**Hand-over after the visit to the airport operator**

The operator wants travellers' bags disinfected at the terminal entrance, with no member of staff handling them. The product is a stationary UV-C tunnel with a conveyor: the traveller puts a bag on at one end and collects it at the other. Expect 100 a year. It is a middle-priced product.

**Bags**
- Up to 60 kg, lying flat, up to 750 long, 500 wide and 300 mm high. Most are cabin bags of about 450 x 300 x 200 mm.
- No lift higher than 300 mm.
- Through and ready to collect within 90 s.
- At least 10 mJ/cm² at 254 nm on every outside face.

**Place**
- Indoor hall, up to 30 °C, in use all day.
- 230 V single phase, 1000 W at most.
- The bay is 3200 mm long. The machine is wheeled in through doors 1200 mm wide and 2000 mm high.
- The machine may weigh 400 kg at most.

**People**
- The public stands beside it, children included. Stray UV-C must stay within the occupational exposure limit.
- No fingers in the moving parts, and an emergency stop within reach at each end.
- Somebody will step on the open conveyor. Allow 1000 N under a foot.
- Travellers need a large display facing them as they load. The operator also wants faces screened for fever at that end, and staff must be able to re-aim the camera by hand.

**Our side**

We are a sheet-metal and tube fabrication shop. At this volume there is no money for moulds or hard press tools, so whatever we can't cut, fold, weld or machine singly has to be bought.

# The design

## What the bag and the building ask

A 60 kg bag sliding at a friction of 0.3 needs 0.3 x 60 x 9.81 = 177 N. A foot puts 1000 N on one roller or one spot of the bed. The 3200 mm bay and the 1200 mm door fix the outline. The 1000 W must cover lamps, drive, display and controls.

## Getting a bag through in 3200 mm

The bag goes straight through: free rollers, a belt through the lamp cabinet, then driven rollers up to an end stop. That takes 2855 mm.

| Choice | Taken | Alternative, and why it loses |
|---|---|---|
| Holding the light in | Two layers of strip curtain at each mouth | A lock with doors must hold a 750 mm bag at each end: 2855 + 1500 = 4355 mm |
| Carrying surface | Solid belt | Two belts with lamps below the gap would light the underside, but need a second pair of drums, and case wheels drop into the gap |
| Loading | 16 free rollers, 38 mm at 43 mm pitch | A belt from the nose pulls at the bag while hands are still on it |
| Collecting | 13 rollers driven by round bands | A longer belt rubs under a stopped bag with 177 N; the bands slip at about 40 N |
| Motor | Ahead of the drum, under the belt, with a chain | In line with the drum, a 235 mm gearmotor outside the bearing makes the machine about 1200 mm wide, which fills the door |

The solid belt costs us the bag's underside. I accept that and report it below.

## Light on five faces

Sixteen 36 W ozone-free mercury lamps sit in four like cassettes, one on each wall and two in the roof, inside a bright stainless liner. The entry strips drape over a bag's leading face, so the cassettes stand 105 mm past the cabinet's middle, where that face is freer.

The belt runs at 0.1 m/s and slows to 0.03 m/s between the curtains, which are 840 mm apart. A cabin bag 285 mm long in the direction of travel takes (840 + 285) / 30 = 38 s there and 47 s from idler to end stop. A 750 mm bag takes 58 s.

The estimated direct dose on a cabin bag is 55 mJ/cm² on top, 52 on the sides, 20 on the trailing face and 11 on the leading face. All of this must be measured.

## Turning the belt and keeping it straight

- **Torque.** 177 N on a 41 mm radius is 7.3 N m. With belt drag and starting I allow 8.5, plus 1.3 for the outfeed: 9.8 N m. The gearhead is rated at 20.
- **Speed.** 1400 rpm through 60:1 and a 1:1 chain gives 23 rpm, or 0.1 m/s.
- **Overload.** The 120 W motor could give 0.82 x 60 = 49 N m before losses, more than the gearhead bears. The inverter's current limit is therefore set on each machine to stall the belt at 20 N m, a pull of 20 / 0.041 = 488 N.
- **Bearings.** Belt pull (925 N a side) and chain pull at 20 N m (614 N) put less than 2 kN on a 20 mm flange unit with a catalogue rating of about 13 kN.
- **Tracking.** Both drums are crowned 0.5 mm a side. Slotted polyethylene guides catch the return run's edges as a last stop.
- **Take-up.** The idler moves 30 mm on two M8 jack screws: 10 to slacken for lacing and 20 to tighten. Running tension is only 2 mm past taut, 4 mm on a 2612 mm belt, or 0.15 %. Nothing stops a fitter from overtightening, so the service sheet gives the setting: 2 mm past taut, or 1.6 turns of each jack.

## Carrying a foot

A 38 x 1.5 roller under 1000 N at mid-length sees 200 N m / 1510 mm³ = 132 MPa. The belt slides on a 2 mm stainless bed with three folded bearers, the first under the open belt. A bearer alone sees about 110 MPa. Stainless 304 yields at about 210.

The front feet stand 712 mm back, where a spanner reaches them. A foot on one end of the first roller then bends that side of the base with 1000 x 680 = 680 N m. The 40 x 40 x 2 base rail alone would see about 196 MPa, under S235's 235; the side plate bolted above it takes most of the load. As a 118 x 35 x 3 channel with a modulus of about 17 000 mm³, it would see 680 N m / 17 000 mm³ = 40 MPa alone.

## Cabinet, display and camera

A welded frame of 30 mm tube carries 1.5 mm skins. The front leans back 20° with a 29 inch display on it. The camera pans 60° and tilts 30° each way. Plain clamp screws would have to be loosened with a hex key before staff could aim it, so disc springs under their heads press with about 210 N each and let it be pushed round by hand. At full tilt its 0.92 kg, 47 mm above the pivot, asks 0.21 N m, or 16 N of friction at the clamps' 13 mm radius. At a friction of 0.1 the two tilt springs, each with two sliding faces, hold 2 x 2 x 210 x 0.1 = 84 N. At 0.3 they hold 252 N, or 3.3 N m, and a hand at the hood's front edge, 98 mm out, pushes with (3.3 + 0.2) / 0.098 = 36 N. The service door asks 3.4 N m of three friction hinges that give 10.5.

## What the shop makes and what it buys

| Pieces | Material | Process, and what it asks of the shape |
|---|---|---|
| Base and cabinet tubes | S235 | Sawn, jig-drilled, welded; where a screw sits inside, the far wall has a larger hole for its head |
| Side plates, motor bracket | S235, 3 mm | Laser and brake; inside bend radius equals thickness |
| Covers, skins, most guards | DC01, 1.5 and 2 mm | Laser and brake, open corners, powder coat |
| Slider bed, bearers, liner | 304, 2 and 1.5 mm | Laser and brake, left bright |
| Reflectors | Aluminium 5052, 1.5 mm | Laser and brake from polished sheet |
| Drum parts, idler axle | S235; axle C45 | Turned; a hub's rim and bearing seat are cut in one chucking |
| Take-up blocks, belt guides | Aluminium 6061; HDPE | Milled |
| Curtains | EPDM, 2 mm | Steel-rule dies, one for each of the two curtain layers |
| Interface board | FR4 | Our own layout, bought from a circuit-board maker |

Rollers, belt, chain, gearmotor, bearings, lamps, ballasts, switchgear, computer, display and camera are bought.

## Power, leads and air

Ballasts take 635 W and the inverter 150 W, and I allow 180 W for the 24 V supply: 965 W. The mains cord enters the rear bevel and rises inside. The motor's screened lead rises behind the right side panel, about 130 mm ahead of the cord, and parts at a plug on the base. Lamp leads run behind the liner.

Two stop buttons and the door switch feed a safety relay that cuts lamps and belt, each twice over.

Two fans move 220 m³/h. Without the motor's share, about 850 W goes into that air: a rise of about 12 K, so 42 °C in a 30 °C hall. A thermostat puts the lamps out at 45 °C, which is a thin margin.

## Building it and opening it again

1. Weld the base; fit feet, castors and the left side plate.
2. Add bed and idler, close with the right plate, and slide the drive drum in from the rear through open slots.
3. Lace the belt; fit gearmotor, chain and guards; tension the belt, then fit the rollers.
4. Wire the cabinet separately, lower it over two dowels and bolt its sills down.
5. Plug in the motor and track the belt with the lamps off, then fit side panels, covers and outfeed.

Each side panel comes off with six screws. Lamp guards slide off loosened screws. The drive drum leaves rearward once the belt is unlaced, the first outfeed band is cut, and the outfeed, exit guard, rail covers, chain, sprocket and bearing units are off.

## Against the brief

| Target | Verdict |
|---|---|
| 60 kg, 750 x 500 x 300 mm | Size met with the bag lengthwise: 754 mm between the narrowest edges, 705 mm under the curtain beams. Crosswise, a 750 mm bag has only 2 mm a side. Weight met on the belt; the outfeed's bands give about 40 x 16 / 19 = 34 N at the rollers' faces, 0.06 of the bag's weight, so 60 kg there is to be tested |
| Lift up to 300 mm | Met: 255 mm over the rails, 290 mm over the end stop |
| Through in 90 s | Met with the lamps lit: 47 to 58 s. After a pause or a long bag, the next one first waits for them to run up; that time is to be tested. More than 90 - 58 = 32 s misses the target, and the lamps must then stay lit through pauses; after a long bag, that also takes a shutter that closes the exit behind it |
| 10 mJ/cm² on every face | Missed: the underside gets none. A 750 mm bag's leading face gets an estimated 8 direct, 12 with reflections. If it measures under 10, with aged lamps too, the belt must slow further between the curtains: 0.02 m/s gives half as much again, and a long bag then takes 1590 / 20 + 5 = 85 s, which leaves only 5 s for the lamps to run up. Turning the bag over for a second pass treats the underside, but takes 2 x 47 = 94 s. Will the buyer accept that, or pay for two belts with lamps below the gap and allow more than 1000 W? Even one more lamp makes it 965 + 40 = 1005 W |
| Stray UV-C | To be tested. Strips let light out while a bag lifts them, and nothing interlocks the mouths. A long bag at the end stop holds the exit strips up, so the lamps go out once the belt has stood 20 s. A beam across the outfeed must put them out as soon as such a bag stops and keep them out until it is taken, though the next one then waits. A light curtain at each mouth, muted for bags and at the exit set inside the strips, which swing outward, must cut lamps and belt when a person reaches in, and hoods against the light round passing bags have to be worked out |
| Fingers | Missed on the outfeed: 65 - 38 = 27 mm between its driven rollers, and its open underside, let fingers reach rollers and bands. Filler strips between the rollers and a pan beneath must be added. The rest is to be tested with a probe; belt edges, idler, chain and exit are guarded |
| Stop at each end | Missed for someone standing right at an end: the buttons are 1285 mm from the nose and 855 mm from the outfeed's end. They are reached from beside the conveyor: seen along the bag's travel, on the left for loading and on the right for collecting. A post with a stop button must be added at the nose, and another at the end stop. Still to be worked out are a footing that bears a push at hand height, on the base and on the outfeed's 2 mm sides, and the leads to the safety relay, with a plug where the outfeed comes off |
| 1000 N foot | Rollers and bearers hold by calculation, the base rails easily with the side plates' help and only narrowly without it; the bed between bearers and the outfeed frame to be tested |
| 3200 mm bay | Met: 2855 mm |
| 1200 x 2000 mm door | Met: 1060 mm over the side stop button, about 1765 mm with the camera fully tilted |
| 400 kg | About 300 kg plus 30 kg of outfeed, estimated; to be weighed |
| 230 V, 1000 W | 230 V met. 965 W is an estimate only 35 W under the limit; to be measured |
| 30 °C hall, in use all day | To be tested: 42 °C inside is only 3 K under the lamps' cut-out, and if that trips, the fans must move more air. All-day use isn't shown: the life of the lamps, restarted after each pause, and of belt and bands must be worked out |
| Display, fever camera aimed by hand | Display met: 29 inches, facing the loading end. Aiming by hand met by calculation: a push of up to 36 N, without a tool. Fever screening is to be tested |
| Middle price | Not costed; parts and hours must be priced for 100 a year |

The model that follows doesn't have the stop posts, the outfeed's beam, filler strips and pan, or the light curtains and hoods at the mouths. They and the buyer's answer on the underside hold up its release.

design.py (build123d, millimetres) builds the pieces and their assembly, and ends with product, the parts list, where each made piece names the folder of its shop programs. Its other words: bodies: what moves as one, the first standing still; joins: how the copies of a body hold; joints: a tree, each at 0 in the pose drawn; after: joints that move first; holds_by: the pair that keeps a setting, or hand, or load; loose: taken away before the rest moves; stops: copies that meet at the end of a range; couples: gears, screws, belts and cables; cables: drawn only; order: each copy with the way it comes from, and how far; show: about six seconds of the product at work; in_place: wound, tied or threaded where it sits; limbs: a latch, tab or flap that bends as part of its piece; carries: the load of its use; yearly: how many are made in a year; spec: the ratings, loads, sizes and flows of such a product; drives: what moves each axis; tools: tool points with their payload. Part 1 of 4:

FILE: design.py
"""UV-C luggage disinfection tunnel: roller infeed, belt conveyor, lamp cabinet, outfeed, display and camera.

x runs across the bed, y along the bag's travel from the nose, z up from the floor.
The cabinet's pieces have their origin on the floor under the cabinet's middle.
"""
import math

from build123d import *


# ---------------------------------------------------------------- overall sizes and stock
LENGTH, WIDTH, HEIGHT = 2000, 1040, 1600
HALF = WIDTH / 2
SIDES, HAND = (1, -1), {1: "right", -1: "left"}
THIN, LINER, SKIN, TRAY, PLATE, THICK = 1, 1.5, 1.5, 2, 3, 6  # sheets; each is bent at an inside radius of one thickness
TUBE_WALL, TUBE_CORNER = 2, 4
CLEAR = {3: 3.4, 4: 4.5, 5: 5.5, 6: 6.6, 8: 9, 10: 11}  # ISO 273 clearance holes
CLINCH_HOLE = {4: 5.4, 5: 6.4, 6: 8.7}
RIVET_HOLE, RIVET_HEAD = 7, 0.5  # M5 rivet nuts with a thin head
HEAD_HOLE = {6: 12, 8: 18}  # let a screw's head into a tube, so that only one wall is clamped
PILOT, SMALL_PILOT = 3.8, 2.8  # for 4.8 and 3.5 tapping screws
GROMMET_HOLE, BUTTON_HOLE = 10, 22.3  # IEC 60947-5-1 buttons
RECESS_W, RECESS_TOP, RECESS_PLAY = 3.2, 24.1 - BUTTON_HOLE / 2, 0.2  # IEC 60947-5-1 key recess: it keeps the main switch from turning

# ---------------------------------------------------------------- base
RAIL_IN, RAIL_TOP = 405, 255
NOSE_Y, NOSE_Z = 36, 225
SKIRT_Z, SEAM_Y = 15, 690
APRON_Y, APRON_TOP = 3, 195
APRON_SCREWS = [(19, 152), (19, 177)]
BASE_TUBE, BASE_Z = 40, 95  # welded frame
BASE_TOP, BASE_MID = BASE_Z + BASE_TUBE, BASE_Z + BASE_TUBE / 2
BASE_IN = HALF - SKIN - RIVET_HEAD - BASE_TUBE
BASE_X = BASE_IN + BASE_TUBE / 2
BASE_FRONT, BASE_REAR = 6, LENGTH - 4
MEMBER_Y = (60, 660, 1130, 1640, BASE_REAR - BASE_TUBE / 2)
NOSE_SCREW_Y, COVER_SCREW_Y = (120, 600), (760, 1360, 1960)  # the covers are screwed on from the side
CLIP, COVER_LOW = (34, 30, 20), BASE_Z - 4  # width, leg, upstand
BELLY_SCREW_X = (-450, -150, 150, 450)
FOOT_PLATE, FOOT_PLATE_X = (180, 100), 310
FOOT_X, CASTOR_X, FOOT_SETBACK = 370, 255, 22
FOOT_PLATE_Z = BASE_Z - THICK
FOOT_PLATES = [(MEMBER_Y[i] + way * 30, way) for i, way in ((0, 1), (1, 1), (-1, -1))]  # y, and the way in to the foot
FOOT_HEX_TOP, FOOT_THREAD = 45, 60  # wound right up, a foot's stem stays 10 under the belt
WEB_OUT, FLANGE_OUT, PLATE_BOLT_X = RAIL_IN + PLATE, 440, 424  # side plates
GUARD_TOP, GUARD_LIP_Y, GUARD_SCREW_X, SLOT_CLIP_Z = 222, 1965, (-462, -154, 154, 462), 180  # exit guard
SOCKET_Y, SOCKET, SOCKET_EARS = 1700, (30, 40, 36), (-42, 28)  # the motor's lead parts here

# ---------------------------------------------------------------- rollers
BED = 228
ROLLERS, ROLLER_PITCH, ROLLER_FIRST = 16, 43, 32
ROLLER_D, ROLLER_WALL, ROLLER_HALF = 38, 1.5, 400
ROLLER_Y = [ROLLER_FIRST + i * ROLLER_PITCH for i in range(ROLLERS)]
ROLLER_Z = BED - ROLLER_D / 2
AXLE_D, AXLE_FLATS, AXLE_THREAD, ROLLER_HEAD = 12, 10, 16, 22

# ---------------------------------------------------------------- outfeed
OUTFEED_ROLLERS, OUTFEED_PITCH, OUTFEED_FIRST = 13, 65, LENGTH + 20
OUTFEED_Y = [OUTFEED_FIRST + i * OUTFEED_PITCH for i in range(OUTFEED_ROLLERS)]
BAND_D, BAND_X, BAND_GROOVE, BAND_SLOT = 5, (394, 385), 5.5, 9  # round bands, in two lanes on the left; they slip at about 40 N
DRUM_ROOT, ROLLER_ROOT = 64, 27  # of the grooves: the rollers' faces keep the belt's speed
OUTFEED_LOW, OUTFEED_FLANGE, OUTFEED_BOLT = 170, 30, (425, 215)  # the bolt's x and z
END_STOP_Y, END_STOP_TOP, END_STOP_EAR = OUTFEED_Y[-1] + ROLLER_D / 2 + 4, 290, 32
END_STOP_SCREWS = [(END_STOP_Y + 20, z) for z in (188, 214)]
LEG_X, LEG_Y = RAIL_IN + TRAY - OUTFEED_FLANGE / 2, END_STOP_Y - 80

# ---------------------------------------------------------------- belt conveyor
BELT_T, BELT_HALF = 2, 385
DRUM_D, DRUM_HALF, DRUM_WALL, LAGGING, GLUE_LINE = 80, 390, 3, 2, 0.02
DRUM_Z = BED - BELT_T - DRUM_D / 2
IDLER_Y, DRIVE_Y, IDLER_HALF = 758, 1935, RAIL_IN - 5  # no finger passes the idler's ends
CROWN, CROWN_HALF = 0.5, 130  # the drums' middle third is parallel, and each end tapers by so much a side
DRUM_BORING, DISC_PLAY, HUB_PRESS = 1, 0.04, 0.06  # the tubes' ends are bored to seats for discs and hubs
DISC_IN, DISC_OUT, PLUG_WELD = 18, 8, 8  # a drive disc's length inside and outside its tube
SHAFT_D, JOURNAL_D = 25, 20
DRIVE_SHOULDER, DRIVE_END, PLAIN_END = WEB_OUT + 2, 474, 442
FLANGE_UNIT_PITCH, FLANGE_UNIT_TURN, SHAFT_SLOT = 90, 40, 28  # UCFL204, set aslant beside the slot by which the drum comes out
IDLER_BEARING, RING_PRESS, RING_PLAY = (20, 47, 14, 28.6), 0.01, 0.02  # 6204 C3: M7 outside, sliding on the axle
TAKE_UP, SLACK, JACK_PITCH = 30, 10, 1.25  # 10 slacken for lacing; 20 take up the belt's length tolerance and its stretch in service
BLOCK, BLOCK_T, BLOCK_PLAY, BLOCK_R = 56, 18, 0.6, 3
TONGUE_L, TONGUE_H, TONGUE_T, TONGUE_R = 44, 36, 3.5, 4
BLOCK_X = WEB_OUT + BLOCK_PLAY
HUB_DEPTH, HUB_BOSS, HUB_HOLE, IDLER_FLOAT = 18, 58, 38, 0.5  # the bearings stand so far clear of the axle's shoulders
CIRCLIP, CIRCLIP_GROOVE, CIRCLIP_PLAY = (19, 1.2, 2.6), 1.3, 0.3  # DIN 471 20 x 1.2: bore, thickness, width; the drum floats so far each way between two
CIRCLIP_X = IDLER_HALF + CIRCLIP_PLAY
IDLER_SHOULDER, IDLER_STEP, IDLER_END = IDLER_HALF - IDLER_BEARING[2] - IDLER_FLOAT, BLOCK_X - TONGUE_T, BLOCK_X + BLOCK_T - 1
IDLER_TAIL, TAIL_PLAY, IDLER_THREAD = 16, 0.04, 18
END_PLATE_D, END_PLATE_T = 32, 10
TRANSFER_Y, TRANSFER_TOP = (MEMBER_Y[1], IDLER_Y + SLACK + 12), ROLLER_Z - ROLLER_D / 2  # the guard under the idler
EDGE_STRIP, EDGE_MITRE, EDGE_Z = (25, TRAY), 40, BED + 2  # it laps the belt's edge from the last roller to the exit
EDGE_Y = (ROLLER_Y[-1] + ROLLER_D / 2 + 1, LENGTH)
LUG, LUG_Y, LUG_PITCH, JACK_OFFSET, JACK_L = (20, 44, 20), 815, 30, 10, 70
SLIDER_Y, SLIDER_FLANGE_Y, SLIDER_DROP = (818, 1895), (850, 1860), 32
SLIDER_TOP = BED - BELT_T
SLIDER_SCREW_Y, SLIDER_SCREW_Z = (900, 1200, 1500, 1800), 206
BEARER_Y, BEARER_DEPTH = (900, 1175, 1530), 24  # the first lies under the open belt, where a foot may come down
GUIDE, GUIDE_R, GUIDE_Y, GUIDE_Z = (300, 30, 27), 5, 1380, 151
GUIDE_SLOT, GUIDE_SLOT_DEPTH, GUIDE_SCREWS, GUIDE_SCREW_UP = 4, 12, (-120, 0, 120), 6
GUIDE_SLOT_DOWN = GUIDE_Z - (DRUM_Z - DRUM_D / 2 - BELT_T / 2)
CHAIN_PITCH, TEETH, CHAIN_X = 12.7, 16, 450  # ISO 606 08B-1, 46 links
PITCH_R = CHAIN_PITCH / 2 / math.sin(math.pi / TEETH)
SPAN_LINKS, TOOTH_W, HUB_L = 15, 7.2, 28
CHAIN_SPAN = SPAN_LINKS * CHAIN_PITCH
MOTOR_X, MOTOR_Z, MOTOR_BOLTS, MOTOR_SHAFT, MOTOR_OFFSET = 432, 76, 104, 15, 18  # 90 square parallel-shaft gearmotor
MOTOR_Y = DRIVE_Y - math.sqrt(CHAIN_SPAN**2 - (DRUM_Z - MOTOR_Z) ** 2)
BRACKET_Y, BRACKET_BOLT_X, BRACKET_BOLT_Y = (-112, 170), 418, (MOTOR_OFFSET - 65, MOTOR_OFFSET + 65)
CHAIN_GUARD_Y, CHAIN_GUARD_SCREW_Y, CHAIN_GUARD_DROP = (1662, 1954), (1700, 1870), 68
BAFFLE_Y, BAFFLE_SCREW_Y = 1655, (-36, -14)
KEY_W, KEY_L, KEY_DEPTH = 6, 20, 3.5  # ISO 773
KEY_Z = CHAIN_X - TOOTH_W / 2 + HUB_L / 2

# ---------------------------------------------------------------- cabinet
CAB_X, CAB_Y, BEVEL = 510, 365, 60
FACE_Y = CAB_Y + BEVEL
CAB_MIDDLE = LENGTH - FACE_Y
CAB_FOOT = RAIL_TOP + 3  # the rail covers slide in under it
OPEN_X, OPEN_TOP, LEDGE_Z = 390, 953, 1150
LEAN = 20
SIN, COS, TAN = (f(math.radians(LEAN)) for f in (math.sin, math.cos, math.tan))
SLOPE_L = (HEIGHT - LEDGE_Z) / COS
TOP_Y = CAB_Y - (HEIGHT - LEDGE_Z) * TAN
RETURN, GAP = 22, 1  # return flange of the skins, and the seam beside it
ROOF_Y = TOP_Y - RETURN / COS - GAP
TUBE, TOP_RAIL_H, CURTAIN_BEAM_H = 30, 50, 20  # welded frame
FRAME_OUT = CAB_X - SKIN
FRAME_X, FRAME_IN = FRAME_OUT - TUBE / 2, FRAME_OUT - TUBE
POST_Y = CAB_Y - SKIN - TUBE / 2
SILL_Z, WAIST_Z, TOP_RAIL_Z = CAB_FOOT + TUBE / 2, 1133, HEIGHT - SKIN - TOP_RAIL_H / 2
POST_TOP = WAIST_Z - TUBE / 2
POST_MID = (CAB_FOOT + POST_TOP) / 2
STOOL_Y, CAP_T, DOWEL_OFFSET, NOTCH_PLAY = 265, 10, 30, 4  # the sills stand on four stools, clear of the drum's shaft
STOOL_L = CAB_FOOT - CAP_T - BASE_TOP
DOWEL, DOWEL_HOLE, SILL_HOLE = (8, 20), 9.5, 11  # the holes take up what two weldments stray
RAFTER_Z = (WAIST_Z + TUBE / 2, TOP_RAIL_Z - TOP_RAIL_H / 2)
TOP_BEAM_Z = HEIGHT - SKIN - TUBE / 2
WAIST_HALF, DISPLAY_BEAM_HALF = CAB_Y - 3, FRAME_OUT - 4
SIDE_SEAM_Z = 1075
PANEL_RAIL_Z, SIDE_SCREW_Y = SIDE_SEAM_Z - 8, (-305, 0, 305)  # the side panels are screwed on from outside
GLAND_X, GLAND_Z = 425, 290  # in the exit's right bevel
ROOF_SCREW_Y = (-155, 0, 155)
CEILING = 1011  # liner
JAMB_H = CEILING + LINER - CAB_FOOT
LINER_X, LINER_Y, LINER_FLOOR = FRAME_IN - LINER, CAB_Y - 2, 305
WALL_SCREW_Z, CEILING_SCREW_X = (380, 660, 940), (-350, 0, 350)
STRIPS, SLIT, SLIT_TOP, CURTAIN_T, CURTAIN_HALF, CURTAIN_HEM = 16, 1.6, 885, 2, 388, EDGE_Z + TRAY + 1
STRIP_W = 2 * CURTAIN_HALF / STRIPS
BAR_H, BAR_SCREWS, BAR_PITCH = 19, 10, 80
BAR_Z = OPEN_TOP - CURTAIN_BEAM_H / 2
BAR_X = [(i - (BAR_SCREWS - 1) / 2) * BAR_PITCH for i in range(BAR_SCREWS)]
CURTAIN_BEAM_Y = FACE_Y - PLATE - CURTAIN_T - TUBE / 2
CURTAIN_ROOT = 18  # the strips bend this far under their screws

# on the slopes: u across, v up from the ledge
DISPLAY, DISPLAY_V, DISPLAY_PROUD, DISPLAY_BODY = (690, 376), 258, 10, (668, 354)
VESA = 200  # VESA 200 x 200, M6
SLOT_GROUPS, SLOT_PITCH, SLOT_V, SLOT_W, SLOT_HALF = 5, 142, (21, 45), 2, 37
SPEAKER_V, SPEAKER_MOUTH, SPEAKER_EARS, SPEAKER_EAR_T = 33, (80, 42), (-54, 54), 3.5
DOOR, DOOR_OPENING, DOOR_V, DOOR_DEPTH = (630, 390), (560, 330), 235, 12
HINGE_U, HINGE_V, HINGE_N, HINGE_REACH, HINGE_HOLES = DOOR[0] / 2 + 6, (-140, 0, 140), DOOR_DEPTH + 4, 22, (-15, 15)
LOCK_U, DOOR_SWITCH, BOND_STUD, PANEL_CLIP = -255, (-296, 340), (230, 0), (300, -40)
LOCK_D, LOCK_FLATS, LOCK_PLAY = 19, 16, 0.3  # a cam lock's double-D cut-out keeps its housing from turning
SWITCH_GAP = 1  # from the door switch's face to the shut door
FAN_U, FAN_HOLES, FAN_DEPTH = (-410, 410), 105, 38  # 120 fans
FAN_GRILLE_R, FAN_SLOT, FAN_WEB = 58, 5, 2
BUTTON_Z, STOP_X, MAIN_SWITCH_X, RESET_X = 1080, 340, 240, 140  # on the exit side
SIDE_STOP = (-290, 600)  # the loading end's stop button, on the left side panel

# ---------------------------------------------------------------- lamps and beams
LAMP_X, HOLDER_Y, HOLDER_EARS, CLIP_Y, LAMP_UP = (-135, -45, 45, 135), -214, (-31, 31), 150, 18
CASSETTE_HALF, CASSETTE_L, REFLECTOR_UP, GRILLE_UP, GRILLE_HALF = 222, 460, 13, 55, 193
CASSETTE_SCREWS = [(x, y) for x in (-212, 212) for y in (-170, 170)]
WALL_CASSETTE_Z, ROOF_CASSETTE_X, KEYHOLE = 550, 232, 10
CASSETTE_Y = 105  # toward the exit: the entry strips cover a bag's leading face as far as the tunnel's middle
VENT, VENT_Y = (300, 12), (-60, 0, 60)  # the reflectors hide them from the lamps
INFEED_BEAM, TUNNEL_BEAM_Y, TUNNEL_BEAM_Z, BEAM_HOLE = (ROLLER_Y[-1] - ROLLER_PITCH / 2, BED + 8), (0, 310), 275, 8.5

# ---------------------------------------------------------------- electrical plate
PANEL_HALF, PANEL_Z, PANEL_SCREW_X = 460, (WAIST_Z - 13, HEIGHT - 4), (-235, 0, 235)
DIN_Z, DIN_L, DIN_SCREW_X = 1480, 450, (-215, -62, 215)  # IEC 60715 rail, 35 x 7.5
GEAR = {  # x, z, width, height, depth
    "Terminals": (180, DIN_Z, 50, 60, 48), "Breaker": (130, DIN_Z, 36, 84, 74), "Contactor": (82, DIN_Z, 45, 78, 88),
    "Power supply": (20, DIN_Z, 63, 124, 114), "Safety relay": (-32, DIN_Z, 22.5, 100, 114), "Lamp contactor": (-57, DIN_Z, 18, 84, 66), "PLC": (-136, DIN_Z, 130, 90, 82),
    "Thermostat": (-214, DIN_Z, 18, 60, 56), "Fuse terminal": (215, DIN_Z, 12, 60, 70), "Filter": (200, 1260, 46, 90, 40), "Inverter": (115, 1260, 72, 130, 118), "Computer": (-170, 1260, 120, 160, 46),
}
EAR = 6  # screw's place beyond a case
BALLAST, BALLAST_Z, BALLAST_X = (40, 270, 30), 1315, [s * x for s in SIDES for x in (270, 320, 370, 420)]
BOARD, BOARD_AT, BOARD_T, STANDOFF = (120, 76), (-18, 1270), 1.6, 8
BOARD_R, BOARD_HOLES = 2, [(x, y) for x in (-55, 0, 55) for y in (-33, 33)]
BOARD_PLUGS = {f"J{i}": spot for i, spot in enumerate([(x, 28) for x in (-42, -20, 20, 42)] + [(x, -28) for x in (-42, -28, -14, 14, 28, 42)], 1)}
EARTH_AT = (228, 1400)

# ---------------------------------------------------------------- camera
CAMERA_Y, CAMERA_CABLE, BACKING = 65, (-36, 90), (120, 90)
COLUMN_D, COLUMN_H, COLUMN_EDGE, CLAMP_R = 40, 18, 0.8, 13
SWIVEL_HALF, PIVOT_UP, CRADLE_UP, CRADLE_SCREW_Y = 23, 22, 14, (-18, 18)
PAN_SWING, TILT_SWING, PAN, TILT = 60, 30, 15, 10  # each way from the middle; as set
CAMERA, LENS_X = (96, 140, 66), (-22, 22)

BAG, BAG_AT = (450, 285, 212), (50, 572)
BAG_TRAVEL = END_STOP_Y - 2 - BAG[1] / 2 - BAG_AT[1]  # until its zip meets the end stop
PLUG_AT = (645, 2030)


# ================================================================ sketches and features
def at_x(x):
    """The plane on which a sketch reads (y, z); it extrudes toward +x."""
    return Plane.YZ.offset(x)


def at_y(y):
    """The plane on which a sketch reads (x, z); it extrudes toward -y."""
    return Plane.XZ.offset(-y)


def at_z(z):
    return Plane.XY.offset(z)


def seat(point, way, across=None):
    """The place whose z axis points along way."""
    return Plane(origin=point, z_dir=way, x_dir=across).location


SLOPE = Plane(origin=(0, -CAB_Y, LEDGE_Z), x_dir=(1, 0, 0), z_dir=(0, -COS, SIN))


def on_slope(v, depth=0):
    """(y, z) of the point v up the front slope and depth behind its face."""
    return (-CAB_Y + v * SIN + depth * COS, LEDGE_Z + v * COS - depth * SIN)


def behind_slope(z, depth):
    """(y, z) of the point at height z and depth behind the front slope."""
    return (-CAB_Y + (z - LEDGE_Z) * TAN + depth / COS, z)


def outline(plane, points):
    with BuildSketch(plane, mode=Mode.PRIVATE) as sketch:
        Polygon(*points, align=None)
    return sketch.sketch


def rounded(plane, size, radius, spots=((0, 0),)):
    with BuildSketch(plane, mode=Mode.PRIVATE) as sketch:
        with Locations(*spots):
            RectangleRounded(*size, radius)
    return sketch.sketch


def circles(plane, spots, d):
    with BuildSketch(plane, mode=Mode.PRIVATE) as sketch:
        with Locations(*spots):
            Circle(d / 2)
    return sketch.sketch


def hexagon(plane, flats):
    with BuildSketch(plane, mode=Mode.PRIVATE) as sketch:
        RegularPolygon(flats / 2, 6, major_radius=False)
    return sketch.sketch


def bent(plane, path, t):
    """Section of a folded sheet: it lies t to the left of path, or to the right if t is negative."""
    near = [Vector(p) for p in path]
    ways = [(b - a).normalized() for a, b in zip(near, near[1:])]
    ways = [ways[0], *ways, ways[-1]]
    far = [p + Vector(-u.Y - v.Y, u.X + v.X) * (t / (1 + u.dot(v))) for p, u, v in zip(near, ways, ways[1:])]
    with BuildSketch(plane, mode=Mode.PRIVATE) as sketch:
        Polygon(*[(p.X, p.Y) for p in near + far[::-1]], align=None)
        for i in range(1, len(near) - 1):
            inside, outside = (far[i], near[i]) if ways[i].cross(ways[i + 1]).Z * t > 0 else (near[i], far[i])
            fillet(sketch.vertices().sort_by_distance(outside)[0], 2 * abs(t))
            fillet(sketch.vertices().sort_by_distance(inside)[0], abs(t))
    return sketch.sketch


def hollow_section(plane, w, h):
    with BuildSketch(plane, mode=Mode.PRIVATE) as sketch:
        RectangleRounded(w, h, TUBE_CORNER)
        RectangleRounded(w - 2 * TUBE_WALL, h - 2 * TUBE_WALL, TUBE_CORNER - TUBE_WALL, mode=Mode.SUBTRACT)
    return sketch.sketch


def arc_slot(plane, middle, swing, width=4.4):
    """The slot in which an M4 clamp screw swings so far each way from the angle middle."""
    half = swing - math.degrees((width - 4) / 2 / CLAMP_R)
    with BuildSketch(plane, mode=Mode.PRIVATE) as sketch:
        with BuildLine(mode=Mode.PRIVATE) as line:
            CenterArc((0, 0), CLAMP_R, middle - half, 2 * half)
        SlotArc(line.edge(), width)
    return sketch.sketch


def holes(plane, spots, d, reach):
    """Holes that cut reach to each side of the plane."""
    extrude(circles(plane, spots, d), amount=reach, both=True, mode=Mode.SUBTRACT)


def block(x, y, z, mode=Mode.ADD):
    """A box between the pairs of limits x, y and z."""
    with Locations([(sum(x) / 2, sum(y) / 2, sum(z) / 2)]):
        Box(abs(x[1] - x[0]), abs(y[1] - y[0]), abs(z[1] - z[0]), mode=mode)


def turned(profile, mode=Mode.ADD):
    """Revolves (radius, z) points about z."""
    revolve(outline(Plane.XZ, profile), Axis.Z, mode=mode)


def handed(side):
    """Turns the right-hand piece into the left-hand one."""
    if side < 0:
        mirror(about=Plane.YZ, mode=Mode.REPLACE)


def both(value):
    return (-value, value)


def square(pitch):
    return [(x, y) for x in both(pitch / 2) for y in both(pitch / 2)]


# ================================================================ base frame and rails
def make_base_rail(side):
    middle = (BASE_FRONT + BASE_REAR) / 2
    with BuildPart() as rail:
        extrude(hollow_section(Plane.XZ, BASE_TUBE, BASE_TUBE), amount=(BASE_REAR - BASE_FRONT) / 2, both=True)
        holes(at_x(side * BASE_TUBE / 2), [(y - middle, 0) for y in NOSE_SCREW_Y + COVER_SCREW_Y], RIVET_HOLE, TUBE_WALL)
        if side < 0:
            holes(at_z(-BASE_TUBE / 2), [(6, y - middle) for y in CHAIN_GUARD_SCREW_Y], PILOT, TUBE_WALL)
            holes(at_z(BASE_TUBE / 2), [(0, BAFFLE_Y + y - middle) for y in BAFFLE_SCREW_Y], PILOT, TUBE_WALL)
        else:
            holes(at_z(BASE_TUBE / 2), [(0, SOCKET_Y + y - middle) for y in SOCKET_EARS], SMALL_PILOT, TUBE_WALL)
    return rail.part


def make_cross_member(rear=False):
    with BuildPart() as member:
        extrude(hollow_section(Plane.YZ, BASE_TUBE, BASE_TUBE), amount=BASE_IN, both=True)
        for way, d in ((1, CLEAR[6]), (-1, HEAD_HOLE[6])):
            holes(at_z(way * BASE_TUBE / 2), [(x, 0) for x in both(PLATE_BOLT_X)], d, TUBE_WALL)
        if rear:
            holes(at_y(BASE_TUBE / 2), [(x, 0) for x in GUARD_SCREW_X], PILOT, TUBE_WALL)
        else:
            holes(at_z(-BASE_TUBE / 2), [(x, 0) for x in BELLY_SCREW_X], PILOT, TUBE_WALL)
    return member.part


def make_foot_plate():
    with BuildPart() as plate:
        extrude(rounded(Plane.XY, FOOT_PLATE, 6), amount=THICK / 2, both=True)
        holes(Plane.XY, [(FOOT_X - FOOT_PLATE_X, FOOT_SETBACK)], 16, THICK)
        holes(Plane.XY, [(CASTOR_X - FOOT_PLATE_X, FOOT_SETBACK)], 12, THICK)
    return plate.part


def make_stool():
    """Carries the cabinet on the base rail; two more are the outfeed's legs."""
    with BuildPart() as stool:
        extrude(hollow_section(Plane.XY, TUBE, TUBE), amount=STOOL_L / 2, both=True)
    return stool.part


def make_stool_cap():
    """Origin: on the stool's axis; the dowel's hole lies toward -y."""
    with BuildPart() as cap:
        extrude(rounded(Plane.XY, (TUBE, TUBE + DOWEL_OFFSET), TUBE_CORNER, [(0, -DOWEL_OFFSET / 2)]), amount=CAP_T)
        holes(Plane.XY, [(0, 0)], 8, CAP_T)
        holes(Plane.XY, [(0, -DOWEL_OFFSET)], DOWEL[0], CAP_T)
    return cap.part


FLANGE_BOLTS = [(DRIVE_Y + r * math.cos(math.radians(FLANGE_UNIT_TURN)), DRUM_Z + r * math.sin(math.radians(FLANGE_UNIT_TURN))) for r in both(FLANGE_UNIT_PITCH / 2)]


def make_side_plate(side):
    """A channel that carries rollers, drums and bed; its web is the rail's inner face, and a tab at its end takes the outfeed."""
    top, front, web = RAIL_TOP - SKIN, 2, at_x(RAIL_IN)
    flange_front, bend = NOSE_Y + 6, 2 * PLATE
    rear, tab = BASE_REAR - bend - PLATE, DRUM_Z + SHAFT_SLOT / 2 + 4
    with BuildPart() as plate:
        extrude(bent(at_y(rear), [(FLANGE_OUT, BASE_TOP), (RAIL_IN, BASE_TOP), (RAIL_IN, top), (FLANGE_OUT, top)], -PLATE), amount=rear - flange_front)
        low, high = BASE_TOP + bend + 2, top - bend - 2
        extrude(outline(web, [(front, low), (flange_front, low), (flange_front, high), (front + (high - NOSE_Z + 1) * NOSE_Y / (RAIL_TOP - NOSE_Z), high), (front, NOSE_Z - 1)]), amount=PLATE)
        extrude(bent(at_z(tab), [(RAIL_IN, rear), (RAIL_IN, BASE_REAR), (FLANGE_OUT, BASE_REAR)], -PLATE), amount=high - tab)
        window = (TONGUE_L + TAKE_UP, TONGUE_H + 0.6)
        extrude(rounded(web, window, TONGUE_R - 1, [(IDLER_Y + SLACK - TAKE_UP / 2, DRUM_Z)]), amount=PLATE, mode=Mode.SUBTRACT)
        with BuildSketch(web):
            SlotCenterPoint((BASE_REAR, DRUM_Z), (DRIVE_Y, DRUM_Z), SHAFT_SLOT)
        extrude(amount=PLATE, mode=Mode.SUBTRACT)
        holes(web, [(y, ROLLER_Z) for y in ROLLER_Y], CLEAR[6], PLATE)
        holes(web, FLANGE_BOLTS, CLEAR[10], PLATE)
        holes(web, [(y, SLIDER_SCREW_Z) for y in SLIDER_SCREW_Y] + [(GUIDE_Y + y, GUIDE_Z + GUIDE_SCREW_UP) for y in GUIDE_SCREWS], CLEAR[5], PLATE)
        holes(web, [INFEED_BEAM], BEAM_HOLE, PLATE)
        holes(web, APRON_SCREWS, CLEAR[5], PLATE)
        holes(web, [(LUG_Y, DRUM_Z + z) for z in both(LUG_PITCH / 2)], CLEAR[6], PLATE)
        holes(at_z(BASE_TOP), [(PLATE_BOLT_X, y) for y in MEMBER_Y], CLINCH_HOLE[6], PLATE)
        holes(at_y(BASE_REAR), [OUTFEED_BOLT], CLINCH_HOLE[6], PLATE)
        if side < 0:
            holes(at_z(BASE_TOP), [(BRACKET_BOLT_X, MOTOR_Y + y) for y in BRACKET_BOLT_Y], CLINCH_HOLE[6], PLATE)
        handed(side)
    return plate.part


def make_edge_strip():
    """Stitch welded along a side plate: it shuts the slot beside the belt, and with it the drums' nips."""
    (width, t), (front, rear) = EDGE_STRIP, EDGE_Y
    with BuildPart() as strip:
        extrude(outline(Plane.XY, [(0, front), (0, rear), (-width, rear), (-width, front + EDGE_MITRE), (-t, front)]), amount=t / 2, both=True)
    return strip.part


def make_nose_cover(side):
    """Rail cover beside the rollers: top, chamfered nose and a skirt down to the floor."""
    end, fold = SEAM_Y - GAP / 2, NOSE_Y + 4
    with BuildPart() as cover:
        extrude(bent(at_x(RAIL_IN), [(0, SKIRT_Z), (0, NOSE_Z), (NOSE_Y, RAIL_TOP), (fold, RAIL_TOP)], -SKIN), amount=HALF - SKIN - 0.2 - RAIL_IN)
        block((HALF - 2 * SKIN - 1, HALF), (NOSE_Y + 2, fold), (RAIL_TOP - SKIN, RAIL_TOP), Mode.SUBTRACT)
        extrude(bent(at_y(end), [(RAIL_IN, RAIL_TOP), (HALF, RAIL_TOP), (HALF, SKIRT_Z)], -SKIN), amount=end - fold)
        high = RAIL_TOP - 2 * SKIN - 0.5
        extrude(outline(at_x(HALF - SKIN), [(0, SKIRT_Z), (fold, SKIRT_Z), (fold, high), (NOSE_Y * (high - NOSE_Z) / (RAIL_TOP - NOSE_Z), high), (0, NOSE_Z)]), amount=SKIN)
        holes(at_x(HALF), [(y, BASE_MID) for y in NOSE_SCREW_Y], CLEAR[6], SKIN)
        handed(side)
    return cover.part


def make_rail_cover(side):
    """Rail cover beside the belt. It slides in from the side, under the cabinet and round its stools."""
    start, lip = SEAM_Y + GAP / 2, HALF - 13
    notch = (STOOL_Y - DOWEL_OFFSET - TUBE / 2 - NOTCH_PLAY, STOOL_Y + TUBE / 2 + NOTCH_PLAY)
    with BuildPart() as cover:
        extrude(bent(at_y(LENGTH), [(RAIL_IN, RAIL_TOP), (HALF, RAIL_TOP), (HALF, COVER_LOW), (lip, COVER_LOW)], -SKIN), amount=LENGTH - start)
        holes(at_x(HALF), [(y, BASE_MID) for y in COVER_SCREW_Y], CLEAR[6], SKIN)
        for way in SIDES:  # notches for stools and cables
            block((RAIL_IN, CAB_X + 1), [CAB_MIDDLE + way * y for y in notch], (RAIL_TOP - SKIN, RAIL_TOP), Mode.SUBTRACT)
        handed(side)
    return cover.part


def make_front_apron():
    edge = 2 * SKIN + 1
    with BuildPart() as apron:
        extrude(bent(at_x(0), [(APRON_Y + 12, SKIRT_Z), (APRON_Y, SKIRT_Z), (APRON_Y, APRON_TOP), (APRON_Y + 12, APRON_TOP)], -SKIN), amount=RAIL_IN - edge, both=True)
        extrude(bent(at_z(SKIRT_Z + edge), [(-RAIL_IN, 30), (-RAIL_IN, APRON_Y), (RAIL_IN, APRON_Y), (RAIL_IN, 30)], SKIN), amount=APRON_TOP - SKIRT_Z - 2 * edge)
        holes(Plane.YZ, APRON_SCREWS, CLINCH_HOLE[5], RAIL_IN)
    return apron.part


def make_exit_guard():
    """Closes the rear of bed and rails, and keeps fingers out of the belt's nip; the outfeed's band passes its slot."""
    back, wing, fold = BASE_REAR + TRAY, HALF - SKIN - GAP, GUARD_TOP - 2 * TRAY - 2
    with BuildPart() as guard:
        extrude(bent(at_x(0), [(back, BASE_Z), (back, GUARD_TOP), (GUARD_LIP_Y, GUARD_TOP)], TRAY), amount=BAND_X[0] - BAND_SLOT / 2, both=True)
        block(both(wing), (BASE_REAR, back), (BASE_Z, fold))
        for s in SIDES:
            block((s * (RAIL_IN + GAP), s * wing), (BASE_REAR, back), (fold, RAIL_TOP - SKIN - GAP))
        block([x - BAND_X[0] for x in both(BAND_SLOT / 2)], (BASE_REAR, back), (OUTFEED_LOW, fold), Mode.SUBTRACT)
        holes(at_y(BASE_REAR), [(x, BASE_MID) for x in GUARD_SCREW_X], CLEAR[5], TRAY)
        holes(at_y(BASE_REAR), [(x, OUTFEED_BOLT[1]) for x in both(OUTFEED_BOLT[0])], CLEAR[8], TRAY)
    return guard.part


def make_cover_clip():
    """Spot welded inside the covers, it rests on the base rail; one on the exit guard shuts the drum's slot beside the chain. Origin: the middle of its heel."""
    width, leg, upstand = CLIP
    with BuildPart() as clip:
        extrude(bent(at_y(0), [(-leg, 0), (0, 0), (0, upstand)], TRAY), amount=width / 2, both=True)
    return clip.part


BELLY_SCREWS = [(x, y) for y in MEMBER_Y[1:3] for x in BELLY_SCREW_X]


def make_belly_guard():
    """Keeps hands from the nip under the idler."""
    front, rear = MEMBER_Y[1:3]
    with BuildPart() as guard:
        extrude(rounded(Plane.XY, (2 * BASE_IN - 5, rear - front + BASE_TUBE), 6, [(0, (front + rear) / 2)]), amount=-THIN)
        extrude(rounded(Plane.XY, [size + 6 for size in FOOT_PLATE], 6, [(x, FOOT_PLATES[1][0]) for x in both(FOOT_PLATE_X)]), amount=-THIN, mode=Mode.SUBTRACT)
        holes(Plane.XY, BELLY_SCREWS, CLEAR[6], THIN)
    return guard.part


# ================================================================ outfeed
OUTFEED_TOP = EDGE_Z + TRAY


def make_outfeed_side(side):
    """A channel whose flanges cover the rollers' ends and bands; a tab at its front is bolted through the exit guard."""
    inner, outer, front = RAIL_IN + TRAY - OUTFEED_FLANGE, RAIL_IN + TRAY, BASE_REAR + TRAY
    first, last, low, high = front + 3 * TRAY, END_STOP_Y - TRAY, OUTFEED_LOW + 2 * TRAY + 1, OUTFEED_TOP - 2 * TRAY - 1
    with BuildPart() as channel:
        extrude(bent(at_y(last), [(inner, OUTFEED_LOW), (outer, OUTFEED_LOW), (outer, OUTFEED_TOP), (inner, OUTFEED_TOP)], TRAY), amount=last - first)
        extrude(bent(at_z(low), [(FLANGE_OUT, front), (RAIL_IN, front), (RAIL_IN, END_STOP_Y + END_STOP_EAR)], -TRAY), amount=high - low)
        holes(at_x(RAIL_IN), [(y, ROLLER_Z) for y in OUTFEED_Y] + END_STOP_SCREWS, CLEAR[6], TRAY)
        holes(at_y(front), [OUTFEED_BOLT], CLEAR[6], TRAY)
        handed(side)
    return channel.part


def make_end_stop():
    """Stops the bag clear of the curtains; its ears are screwed between the outfeed's sides."""
    low, high, ear = OUTFEED_LOW + 2 * TRAY + 1, OUTFEED_TOP - 2 * TRAY - 1, END_STOP_Y + END_STOP_EAR
    with BuildPart() as stop:
        extrude(bent(at_x(0), [(END_STOP_Y, low), (END_STOP_Y, END_STOP_TOP), (ear, END_STOP_TOP)], -TRAY), amount=RAIL_IN - 2 * TRAY - 1, both=True)
        extrude(bent(at_z(low), [(-RAIL_IN, ear), (-RAIL_IN, END_STOP_Y), (RAIL_IN, END_STOP_Y), (RAIL_IN, ear)], TRAY), amount=high - low)
        holes(Plane.YZ, END_STOP_SCREWS, CLINCH_HOLE[5], RAIL_IN)
    return stop.part


# ================================================================ belt conveyor
def make_round_tube(d, wall, half):
    with BuildPart() as tube:
        Cylinder(d / 2, 2 * half)
        Cylinder(d / 2 - wall, 2 * half, mode=Mode.SUBTRACT)
    return tube.part


def shaft_end(d, seat_d, shoulder, end):
    """(radius, z) from a shaft's body over shoulder, seat and lead-in to the axis."""
    return [(d / 2, shoulder), (seat_d / 2, shoulder), (seat_d / 2, end - 0.8), (seat_d / 2 - 0.8, end), (0, end)]


def two_ends(upper, lower):
    """A whole profile from two half ones, each counted outward from the middle."""
    return upper + [(r, -z) for r, z in lower[::-1]]


def bored_end(d, half, depth):
    """(radius, z) from a drum tube's face over lead-in, seat and step to its bore."""
    bore = d / 2 - DRUM_WALL
    seat = bore + DRUM_BORING / 2
    return [(seat + 0.5, half), (seat, half - 1), (seat, half - depth), (bore, half - depth)]


def band_groove(root, z):
    with BuildSketch(Plane.XZ, mode=Mode.PRIVATE) as sketch:
        with Locations((root / 2 + BAND_GROOVE, z)):
            SlotCenterToCenter(BAND_GROOVE, BAND_GROOVE)
    revolve(sketch.sketch, Axis.Z, mode=Mode.SUBTRACT)


DRIVE_TUBE_D, PLUG_WELD_Z = DRUM_D - 2 * LAGGING, DRUM_HALF - DISC_IN / 2
DRIVE_SEAT, IDLER_SEAT = bored_end(DRIVE_TUBE_D, DRUM_HALF, DISC_IN), bored_end(DRUM_D, IDLER_HALF, THICK)
DRIVE_CROWN, IDLER_CROWN = ([(DRUM_D / 2, CROWN_HALF), (DRUM_D / 2 - CROWN, half)] for half in (DRUM_HALF, IDLER_HALF))


def make_drive_tube():
    end = [(DRIVE_TUBE_D / 2, DRUM_HALF), *DRIVE_SEAT]
    with BuildPart() as tube:
        turned(two_ends(end, end))
        holes(Plane.YZ, [(0, z) for z in both(PLUG_WELD_Z)], PLUG_WELD, DRUM_D)
    return tube.part


def make_idler_tube():
    with BuildPart() as tube:
        turned(two_ends(IDLER_CROWN + IDLER_SEAT, IDLER_CROWN + IDLER_SEAT))
    return tube.part


def make_lagging():
    end = [*DRIVE_CROWN, (DRIVE_TUBE_D / 2 + GLUE_LINE, DRUM_HALF)]
    with BuildPart() as lagging:
        turned(two_ends(end, end))
    return lagging.part


DISC_D, DISC_BORE = DRIVE_TUBE_D - 2 * DRUM_WALL + DRUM_BORING - DISC_PLAY, SHAFT_D + DISC_PLAY
DISC_VENT, DISC_VENT_R = 4, 24  # for welding


def make_drive_disc():
    """Centres the tube on the shaft and is welded to both; its groove drives the outfeed. Origin: the tube's end."""
    rim, bore = DISC_D / 2, DISC_BORE / 2
    with BuildPart() as disc:
        turned([(bore, -DISC_IN), (rim, -DISC_IN), (rim, DISC_OUT), (bore + 1, DISC_OUT), (bore, DISC_OUT - 1)])
        band_groove(DRUM_ROOT, BAND_X[0] - DRUM_HALF)
        holes(Plane.XY, [(DISC_VENT_R, 0)], DISC_VENT, DISC_IN)
    return disc.part


DRIVE_ENDS = [shaft_end(SHAFT_D, JOURNAL_D, DRIVE_SHOULDER, end) for end in (DRIVE_END, PLAIN_END)]


def make_drive_shaft():
    """One bright bar runs right through the drum, so that both journals and the sprocket share its axis."""
    with BuildPart() as shaft:
        turned(two_ends(*DRIVE_ENDS))
        with BuildSketch(at_x(JOURNAL_D / 2 - KEY_DEPTH)):
            with Locations((0, KEY_Z)):
                SlotOverall(KEY_L, KEY_W, rotation=90)
        extrude(amount=KEY_W, mode=Mode.SUBTRACT)
    return shaft.part


IDLER_END_PROFILE = shaft_end(SHAFT_D, JOURNAL_D - RING_PLAY, IDLER_SHOULDER, IDLER_STEP)[:-1] + shaft_end(JOURNAL_D, IDLER_TAIL - TAIL_PLAY, IDLER_STEP, IDLER_END)[1:]
IDLER_GROOVE = (CIRCLIP[0], CIRCLIP_X + CIRCLIP[1] - CIRCLIP_GROOVE, CIRCLIP_GROOVE)  # root, inner flank, width


def make_idler_axle():
    root, flank, width = IDLER_GROOVE
    groove = [(root / 2, flank), (SHAFT_D / 2, flank), (SHAFT_D / 2, flank + width), (root / 2, flank + width)]
    with BuildPart() as axle:
        turned(two_ends(IDLER_END_PROFILE, IDLER_END_PROFILE))
        for way in SIDES:
            turned([(r, way * z) for r, z in groove], Mode.SUBTRACT)
            holes(at_z(way * IDLER_END), [(0, 0)], 8, IDLER_THREAD)
    return axle.part


HUB_RIM, HUB_SEAT = DRUM_D / 2 - DRUM_WALL + (DRUM_BORING + HUB_PRESS) / 2, IDLER_BEARING[1] - RING_PRESS


def make_idler_hub():
    """Pressed into the tube's end up to its step; holds a bearing. Origin: its outer face."""
    pocket, width = HUB_SEAT / 2, IDLER_BEARING[2]
    with BuildPart() as hub:
        turned([(pocket + 0.5, 0), (HUB_RIM, 0), (HUB_RIM, -THICK), (HUB_BOSS / 2, -THICK), (HUB_BOSS / 2, 0.5 - HUB_DEPTH), (HUB_BOSS / 2 - 0.5, -HUB_DEPTH),
                (HUB_HOLE / 2, -HUB_DEPTH), (HUB_HOLE / 2, -width), (pocket, -width), (pocket, -0.5)])
    return hub.part


def make_transfer_guard():
    """Stitch welded on the second cross member: it shuts the gap behind the last roller off from the idler's nip, wherever the take-up stands."""
    front, rear = TRANSFER_Y
    with BuildPart() as guard:
        extrude(bent(at_x(0), [(front, TRANSFER_TOP), (front, BASE_TOP), (rear, BASE_TOP)], TRAY), amount=RAIL_IN - 2, both=True)
    return guard.part


def make_end_plate():
    """Bridges the block's hole, so that one screw clamps the block against the axle's step, clear of the bearing."""
    with BuildPart() as plate:
        extrude(circles(Plane.XY, [(0, 0)], END_PLATE_D), amount=END_PLATE_T)
        holes(Plane.XY, [(0, 0)], CLEAR[8], END_PLATE_T)
    return plate.part


def make_take_up_block():
    """Carries an end of the idler's axle; the tongue slides in the side plate's window."""
    with BuildPart() as body:
        extrude(rounded(Plane.XY, (BLOCK, BLOCK), BLOCK_R), amount=BLOCK_T)
        extrude(rounded(Plane.XY, (TONGUE_L, TONGUE_H), TONGUE_R), amount=-TONGUE_T)
        holes(Plane.XY, [(0, 0)], IDLER_TAIL, BLOCK_T)
    return body.part


def make_take_up_lug():
    with BuildPart() as lug:
        Box(*LUG, align=(Align.CENTER, Align.CENTER, Align.MIN))
        holes(Plane.XY, [(0, y) for y in both(LUG_PITCH / 2)], 6, LUG[2])
        holes(Plane.YZ, [(0, JACK_OFFSET)], 8, LUG[0])
    return lug.part


def make_slider_bed():
    (front, rear), (first, last) = SLIDER_Y, SLIDER_FLANGE_Y
    with BuildPart() as bed:
        extrude(bent(at_x(0), [(front, -20), (front, 0), (rear, 0), (rear, -20)], -TRAY), amount=DRUM_HALF + TRAY, both=True)
        extrude(bent(at_y(last), [(-RAIL_IN, -SLIDER_DROP), (-RAIL_IN, 0), (RAIL_IN, 0), (RAIL_IN, -SLIDER_DROP)], -TRAY), amount=last - first)
        holes(Plane.YZ, [(y, SLIDER_SCREW_Z - SLIDER_TOP) for y in SLIDER_SCREW_Y], CLINCH_HOLE[5], RAIL_IN)
    return bed.part


def make_bed_bearer():
    with BuildPart() as bearer:
        extrude(bent(at_x(0), [(-50, 0), (-30, 0), (-30, TRAY - BEARER_DEPTH), (30, TRAY - BEARER_DEPTH), (30, 0), (50, 0)], -TRAY), amount=DRUM_HALF, both=True)
    return bearer.part


def make_belt_guide():
    """The return run's edge passes through its slot."""
    length, height, depth = GUIDE
    with BuildPart() as guide:
        extrude(rounded(Plane.XY, (length, height), GUIDE_R), amount=depth)
        block(both(length), (-GUIDE_SLOT_DOWN - GUIDE_SLOT / 2, -GUIDE_SLOT_DOWN + GUIDE_SLOT / 2), (depth - GUIDE_SLOT_DEPTH, depth), Mode.SUBTRACT)
        holes(Plane.XY, [(x, GUIDE_SCREW_UP) for x in GUIDE_SCREWS], 5, depth)
    return guide.part


MOTOR_HOLES = [(MOTOR_OFFSET + x, y) for x, y in square(MOTOR_BOLTS / math.sqrt(2))]  # from the output shaft


def make_motor_bracket():
    """Its slots tension the chain, and it is the chain case's inner wall. Origin: the motor's face, on its shaft."""
    (front, rear), top, reach = BRACKET_Y, BASE_TOP - MOTOR_Z, MOTOR_X - RAIL_IN + 2
    with BuildPart() as bracket:
        extrude(bent(at_y(rear), [(-PLATE, -48), (-PLATE, top), (reach, top)], -PLATE), amount=rear - front)
        holes(Plane.YZ, [(0, 0)], 36, PLATE)
        holes(Plane.YZ, MOTOR_HOLES, CLEAR[6], PLATE)
        with BuildSketch(at_z(top)):
            with Locations(*[(MOTOR_X - BRACKET_BOLT_X, y) for y in BRACKET_BOLT_Y]):
                SlotCenterToCenter(12, CLEAR[6], rotation=90)
        extrude(amount=-PLATE, mode=Mode.SUBTRACT)
    return bracket.part


def make_chain_guard():
    """Shuts the chain case under the left rail. Origin: its outer wall, under the base rail."""
    (front, rear), drop, width = CHAIN_GUARD_Y, -CHAIN_GUARD_DROP, 42
    with BuildPart() as guard:
        extrude(bent(at_y(rear - 4), [(-24, 0), (SKIN, 0), (SKIN, drop + SKIN), (width, drop + SKIN)], -SKIN), amount=rear - front - 8)
        extrude(bent(at_z(drop + 4), [(width, front), (0, front), (0, rear), (width, rear)], -SKIN), amount=-drop - 8)
        holes(Plane.XY, [(BASE_IN - BASE_X + 6, y) for y in CHAIN_GUARD_SCREW_Y], CLEAR[5], SKIN)
    return guard.part


def make_chain_baffle():
    """Shuts the left rail in front of the chain. Origin: its heel, on the base rail's middle."""
    gap, height = 4, RAIL_TOP - BASE_TOP - 8
    outer, foot, inner = gap - BASE_TUBE / 2, BASE_X - FLANGE_OUT - gap, BASE_X - WEB_OUT - gap
    with BuildPart() as baffle:
        extrude(bent(at_x(outer), [(BAFFLE_SCREW_Y[0] - 10, 0), (0, 0), (0, height)], SKIN), amount=foot - outer)
        block((foot, inner), (-SKIN, 0), (2 * gap, height))
        holes(Plane.XY, [(0, y) for y in BAFFLE_SCREW_Y], CLEAR[5], SKIN)
    return baffle.part


# ================================================================ cabinet frame
def make_post():
    with BuildPart() as post:
        extrude(hollow_section(Plane.XY, TUBE, TUBE), amount=(POST_TOP - CAB_FOOT) / 2, both=True)
        holes(at_x(-TUBE / 2), [(0, z - POST_MID) for z in WALL_SCREW_Z], PILOT, TUBE_WALL)
    return post.part


def make_panel_rail():
    """Runs between two posts and takes a side panel's screws."""
    with BuildPart() as rail:
        extrude(hollow_section(Plane.XZ, TUBE, TUBE), amount=POST_Y - TUBE / 2, both=True)
        holes(at_x(TUBE / 2), [(y, 0) for y in SIDE_SCREW_Y], PILOT, TUBE_WALL)
    return rail.part


def make_sill_rail():
    """A panel rail that drops over the stools' dowels and is bolted down from above."""
    with BuildPart() as rail:
        add(make_panel_rail())
        for way, d in ((1, HEAD_HOLE[8]), (-1, SILL_HOLE)):
            holes(at_z(way * TUBE / 2), [(0, y) for y in both(STOOL_Y)], d, TUBE_WALL)
        holes(at_z(-TUBE / 2), [(0, y) for y in both(STOOL_Y - DOWEL_OFFSET)], DOWEL_HOLE, TUBE_WALL)
    return rail.part


def make_waist_rail():
    with BuildPart() as rail:
        extrude(hollow_section(Plane.XZ, TUBE, TUBE), amount=WAIST_HALF, both=True)
    return rail.part


RAFTER_HALF = (RAFTER_Z[1] - RAFTER_Z[0]) / COS / 2
TOP_RAIL_HALF = -behind_slope(TOP_RAIL_Z, SKIN + 1)[0]

def make_rafter():
    with BuildPart() as rafter:
        extrude(hollow_section(Plane.XY, TUBE, TUBE), amount=RAFTER_HALF + TUBE, both=True)
        for way in SIDES:
            split(bisect_by=Plane(origin=(0, 0, way * RAFTER_HALF), z_dir=(0, way * SIN, -way * COS)))
    return rafter.part


def make_top_rail():
    with BuildPart() as rail:
        extrude(hollow_section(Plane.XZ, TUBE, TOP_RAIL_H), amount=TOP_RAIL_HALF + TUBE, both=True)
        for way in SIDES:
            split(bisect_by=Plane(origin=(0, way * TOP_RAIL_HALF, 0), z_dir=(0, -way * COS, -SIN)))
        holes(at_z(TOP_RAIL_H / 2), [(0, y) for y in ROOF_SCREW_Y], PILOT, TUBE_WALL)
    return rail.part


def make_beam(screws):
    """A cross tube with pilot holes in its lower wall."""
    with BuildPart() as beam:
        extrude(hollow_section(Plane.YZ, TUBE, TUBE), amount=FRAME_IN, both=True)
        holes(at_z(-TUBE / 2), [(x, 0) for x in screws], PILOT, TUBE_WALL)
    return beam.part


def make_liner_beam():
    return make_beam(CEILING_SCREW_X)


def make_plate_beam():
    return make_beam(PANEL_SCREW_X)


def make_display_beam():
    with BuildPart() as beam:
        extrude(hollow_section(Plane.YZ, TUBE, TUBE), amount=DISPLAY_BEAM_HALF, both=True)
        for way, d in ((1, CLEAR[6]), (-1, HEAD_HOLE[6])):
            holes(at_z(way * TUBE / 2), [(x, 0) for x in both(VESA / 2)], d, TUBE_WALL)
    return beam.part


def make_curtain_beam():
    with BuildPart() as beam:
        extrude(hollow_section(Plane.YZ, TUBE, CURTAIN_BEAM_H), amount=OPEN_X, both=True)
        holes(Plane.XZ, [(x, 0) for x in BAR_X], PILOT, TUBE)
    return beam.part


# ================================================================ cabinet skins
BEVEL_OUT = Vector(BEVEL, OPEN_X - CAB_X).normalized()
GLAND = Plane(origin=(-GLAND_X, (GLAND_X - OPEN_X) * BEVEL / (CAB_X - OPEN_X) - FACE_Y, GLAND_Z), z_dir=(-BEVEL_OUT.X, BEVEL_OUT.Y, 0))  # on the exit surround


def make_entry_surround():
    """Header and two bevelled legs round an opening."""
    lintel, top = OPEN_TOP + 3 * SKIN, LEDGE_Z - SKIN
    leg = [(OPEN_X + 2, -FACE_Y + 2 * BEVEL / (CAB_X - OPEN_X)), (CAB_X, -CAB_Y), (CAB_X, RETURN - CAB_Y)]
    plan = [(OPEN_X, -FACE_Y), *leg[1:]]
    with BuildPart() as surround:
        extrude(bent(at_z(CAB_FOOT), leg, SKIN), amount=lintel - CAB_FOOT)
        mirror(about=Plane.YZ)
        extrude(bent(at_z(lintel), [(-x, y) for x, y in plan[::-1]] + plan, SKIN), amount=top - lintel)
        extrude(bent(at_x(0), [(-FACE_Y, lintel), (-FACE_Y, OPEN_TOP), (-CAB_Y + 1, OPEN_TOP)], SKIN), amount=OPEN_X - 2, both=True)
    return surround.part


def make_exit_surround():
    with BuildPart() as surround:
        add(make_entry_surround())
        holes(at_y(-FACE_Y), [(-x, BUTTON_Z) for x in (STOP_X, MAIN_SWITCH_X, RESET_X)], BUTTON_HOLE, SKIN)
        block([x - MAIN_SWITCH_X for x in both(RECESS_W / 2)], (-FACE_Y, SKIN - FACE_Y), (BUTTON_Z, BUTTON_Z + RECESS_TOP), Mode.SUBTRACT)
        holes(GLAND, [(0, 0)], 20.5, 2 * SKIN)
    return surround.part


def make_jamb():
    with BuildPart() as jamb:
        extrude(bent(Plane.XY, [(OPEN_X, 2.6 - FACE_Y), (OPEN_X, SKIN - CAB_Y), (FRAME_X + 4, SKIN - CAB_Y)], -SKIN), amount=JAMB_H / 2, both=True)
    return jamb.part


def slope_sheet():
    """Ledge, slope, top flange and two side returns, as the display panel and the rear panel share them."""
    face, first, last = CAB_X - 2 * SKIN - 1, 3, SLOPE_L - 3.5
    low, lip, high = LEDGE_Z - 0.7, HEIGHT - RETURN, HEIGHT - 0.5
    extrude(bent(at_x(0), [(-FACE_Y, LEDGE_Z), (-CAB_Y, LEDGE_Z), (-TOP_Y, HEIGHT), (-ROOF_Y - GAP, HEIGHT)], -SKIN), amount=face, both=True)
    across = Plane(origin=(0, *on_slope(first)), x_dir=(1, 0, 0), z_dir=(0, SIN, COS))
    extrude(bent(across, [(-CAB_X, 5), (-CAB_X, 0), (CAB_X, 0), (CAB_X, 5)], SKIN), amount=last - first)
    flange = [on_slope(first, 5), on_slope(last, 5), behind_slope(high, 5), (-ROOF_Y - GAP, high), (-ROOF_Y - GAP, lip), behind_slope(lip, RETURN), behind_slope(low, RETURN), behind_slope(low, 5)]
    for way in SIDES:
        extrude(outline(at_x(way * FRAME_OUT), flange), amount=way * SKIN)
        extrude(outline(at_z(LEDGE_Z), [(way * OPEN_X, -FACE_Y), (way * CAB_X, -CAB_Y), (way * CAB_X, -FACE_Y)]), amount=-SKIN, mode=Mode.SUBTRACT)


def slot_motif(spots):
    """Two joggled slots round two long and two short ones."""
    w = SLOT_W / 2
    with BuildSketch(SLOPE, mode=Mode.PRIVATE) as sketch:
        with Locations(*spots):
            for way in SIDES:
                half = [(SLOT_HALF, 5 - w), (SLOT_HALF, 5 + w), (29, 5 + w), (25, 8 + w), (24.3, 8 - w), (28.3, 5 - w)]
                right = [half[4], half[5], *half[:4]]
                Polygon(*[(x, way * y) for x, y in right + [(-x, y) for x, y in right[::-1]]][::way], align=None)
                with Locations((0, way * 2.6)):
                    Rectangle(46, SLOT_W)
                with Locations((way * (SLOT_HALF - 6), 0)):
                    Rectangle(12, SLOT_W)
    return sketch.sketch


def make_display_panel():
    with BuildPart() as panel:
        slope_sheet()
        extrude(rounded(SLOPE, [size + 2 for size in DISPLAY_BODY], 3, [(0, DISPLAY_V)]), amount=-SKIN, mode=Mode.SUBTRACT)
        groups = [(i - (SLOT_GROUPS - 1) / 2) * SLOT_PITCH for i in range(SLOT_GROUPS)]
        extrude(slot_motif([(u, v) for u in groups for v in SLOT_V]), amount=-SKIN, mode=Mode.SUBTRACT)
    return panel.part


def make_speaker_frame():
    """Welded behind the middle slots."""
    with BuildPart() as frame:
        extrude(rounded(Plane.XY, (130, 56), 6), amount=THICK)
        extrude(rounded(Plane.XY, SPEAKER_MOUTH, 8), amount=THICK, mode=Mode.SUBTRACT)
        holes(Plane.XY, [(x, 0) for x in SPEAKER_EARS], 4, THICK)
    return frame.part


def make_rear_panel():
    """With the service opening and two fan grilles."""
    with BuildPart() as panel:
        slope_sheet()
        extrude(rounded(SLOPE, DOOR_OPENING, 8, [(0, DOOR_V)]), amount=-SKIN, mode=Mode.SUBTRACT)
        with BuildSketch(SLOPE):
            for v in range(-8 * (FAN_SLOT + FAN_WEB), FAN_GRILLE_R, FAN_SLOT + FAN_WEB):
                chord = round(2 * math.sqrt(FAN_GRILLE_R**2 - v**2))
                slots = math.ceil(chord / 30)
                with Locations(*[(u, DOOR_V + v) for u in FAN_U]):
                    with GridLocations(chord / slots, 0, slots, 1):
                        SlotOverall(chord / slots - FAN_WEB, FAN_SLOT)
        extrude(amount=-SKIN, mode=Mode.SUBTRACT)
        holes(SLOPE, [(u + x, DOOR_V + y) for u in FAN_U for x, y in square(FAN_HOLES)], CLEAR[4], SKIN)
        holes(SLOPE, [(HINGE_U + HINGE_REACH, DOOR_V + v + y) for v in HINGE_V for y in HINGE_HOLES], CLINCH_HOLE[5], SKIN)
        holes(SLOPE, [DOOR_SWITCH], 12.5, SKIN)
    return panel.part


def make_service_door():
    """A shallow pan whose rim lies on the rear panel."""
    u, v, edge = DOOR[0] / 2, DOOR[1] / 2, 2 * SKIN + 1
    with BuildPart() as door:
        extrude(bent(at_y(0), [(-u, 0), (-u, DOOR_DEPTH), (u, DOOR_DEPTH), (u, 0)], -SKIN), amount=v - edge, both=True)
        extrude(bent(at_x(0), [(-v, 0), (-v, DOOR_DEPTH), (v, DOOR_DEPTH), (v, 0)], -SKIN), amount=u - edge, both=True)
        holes(at_z(DOOR_DEPTH), [(HINGE_U - HINGE_REACH, h + y) for h in HINGE_V for y in HINGE_HOLES], CLINCH_HOLE[5], SKIN)
        with BuildSketch(at_z(DOOR_DEPTH)):
            with Locations((LOCK_U, 0)):
                Circle((LOCK_D + LOCK_PLAY) / 2)
                Rectangle(LOCK_FLATS + LOCK_PLAY, 2 * LOCK_D, mode=Mode.INTERSECT)
        extrude(amount=-SKIN, mode=Mode.SUBTRACT)
    return door.part
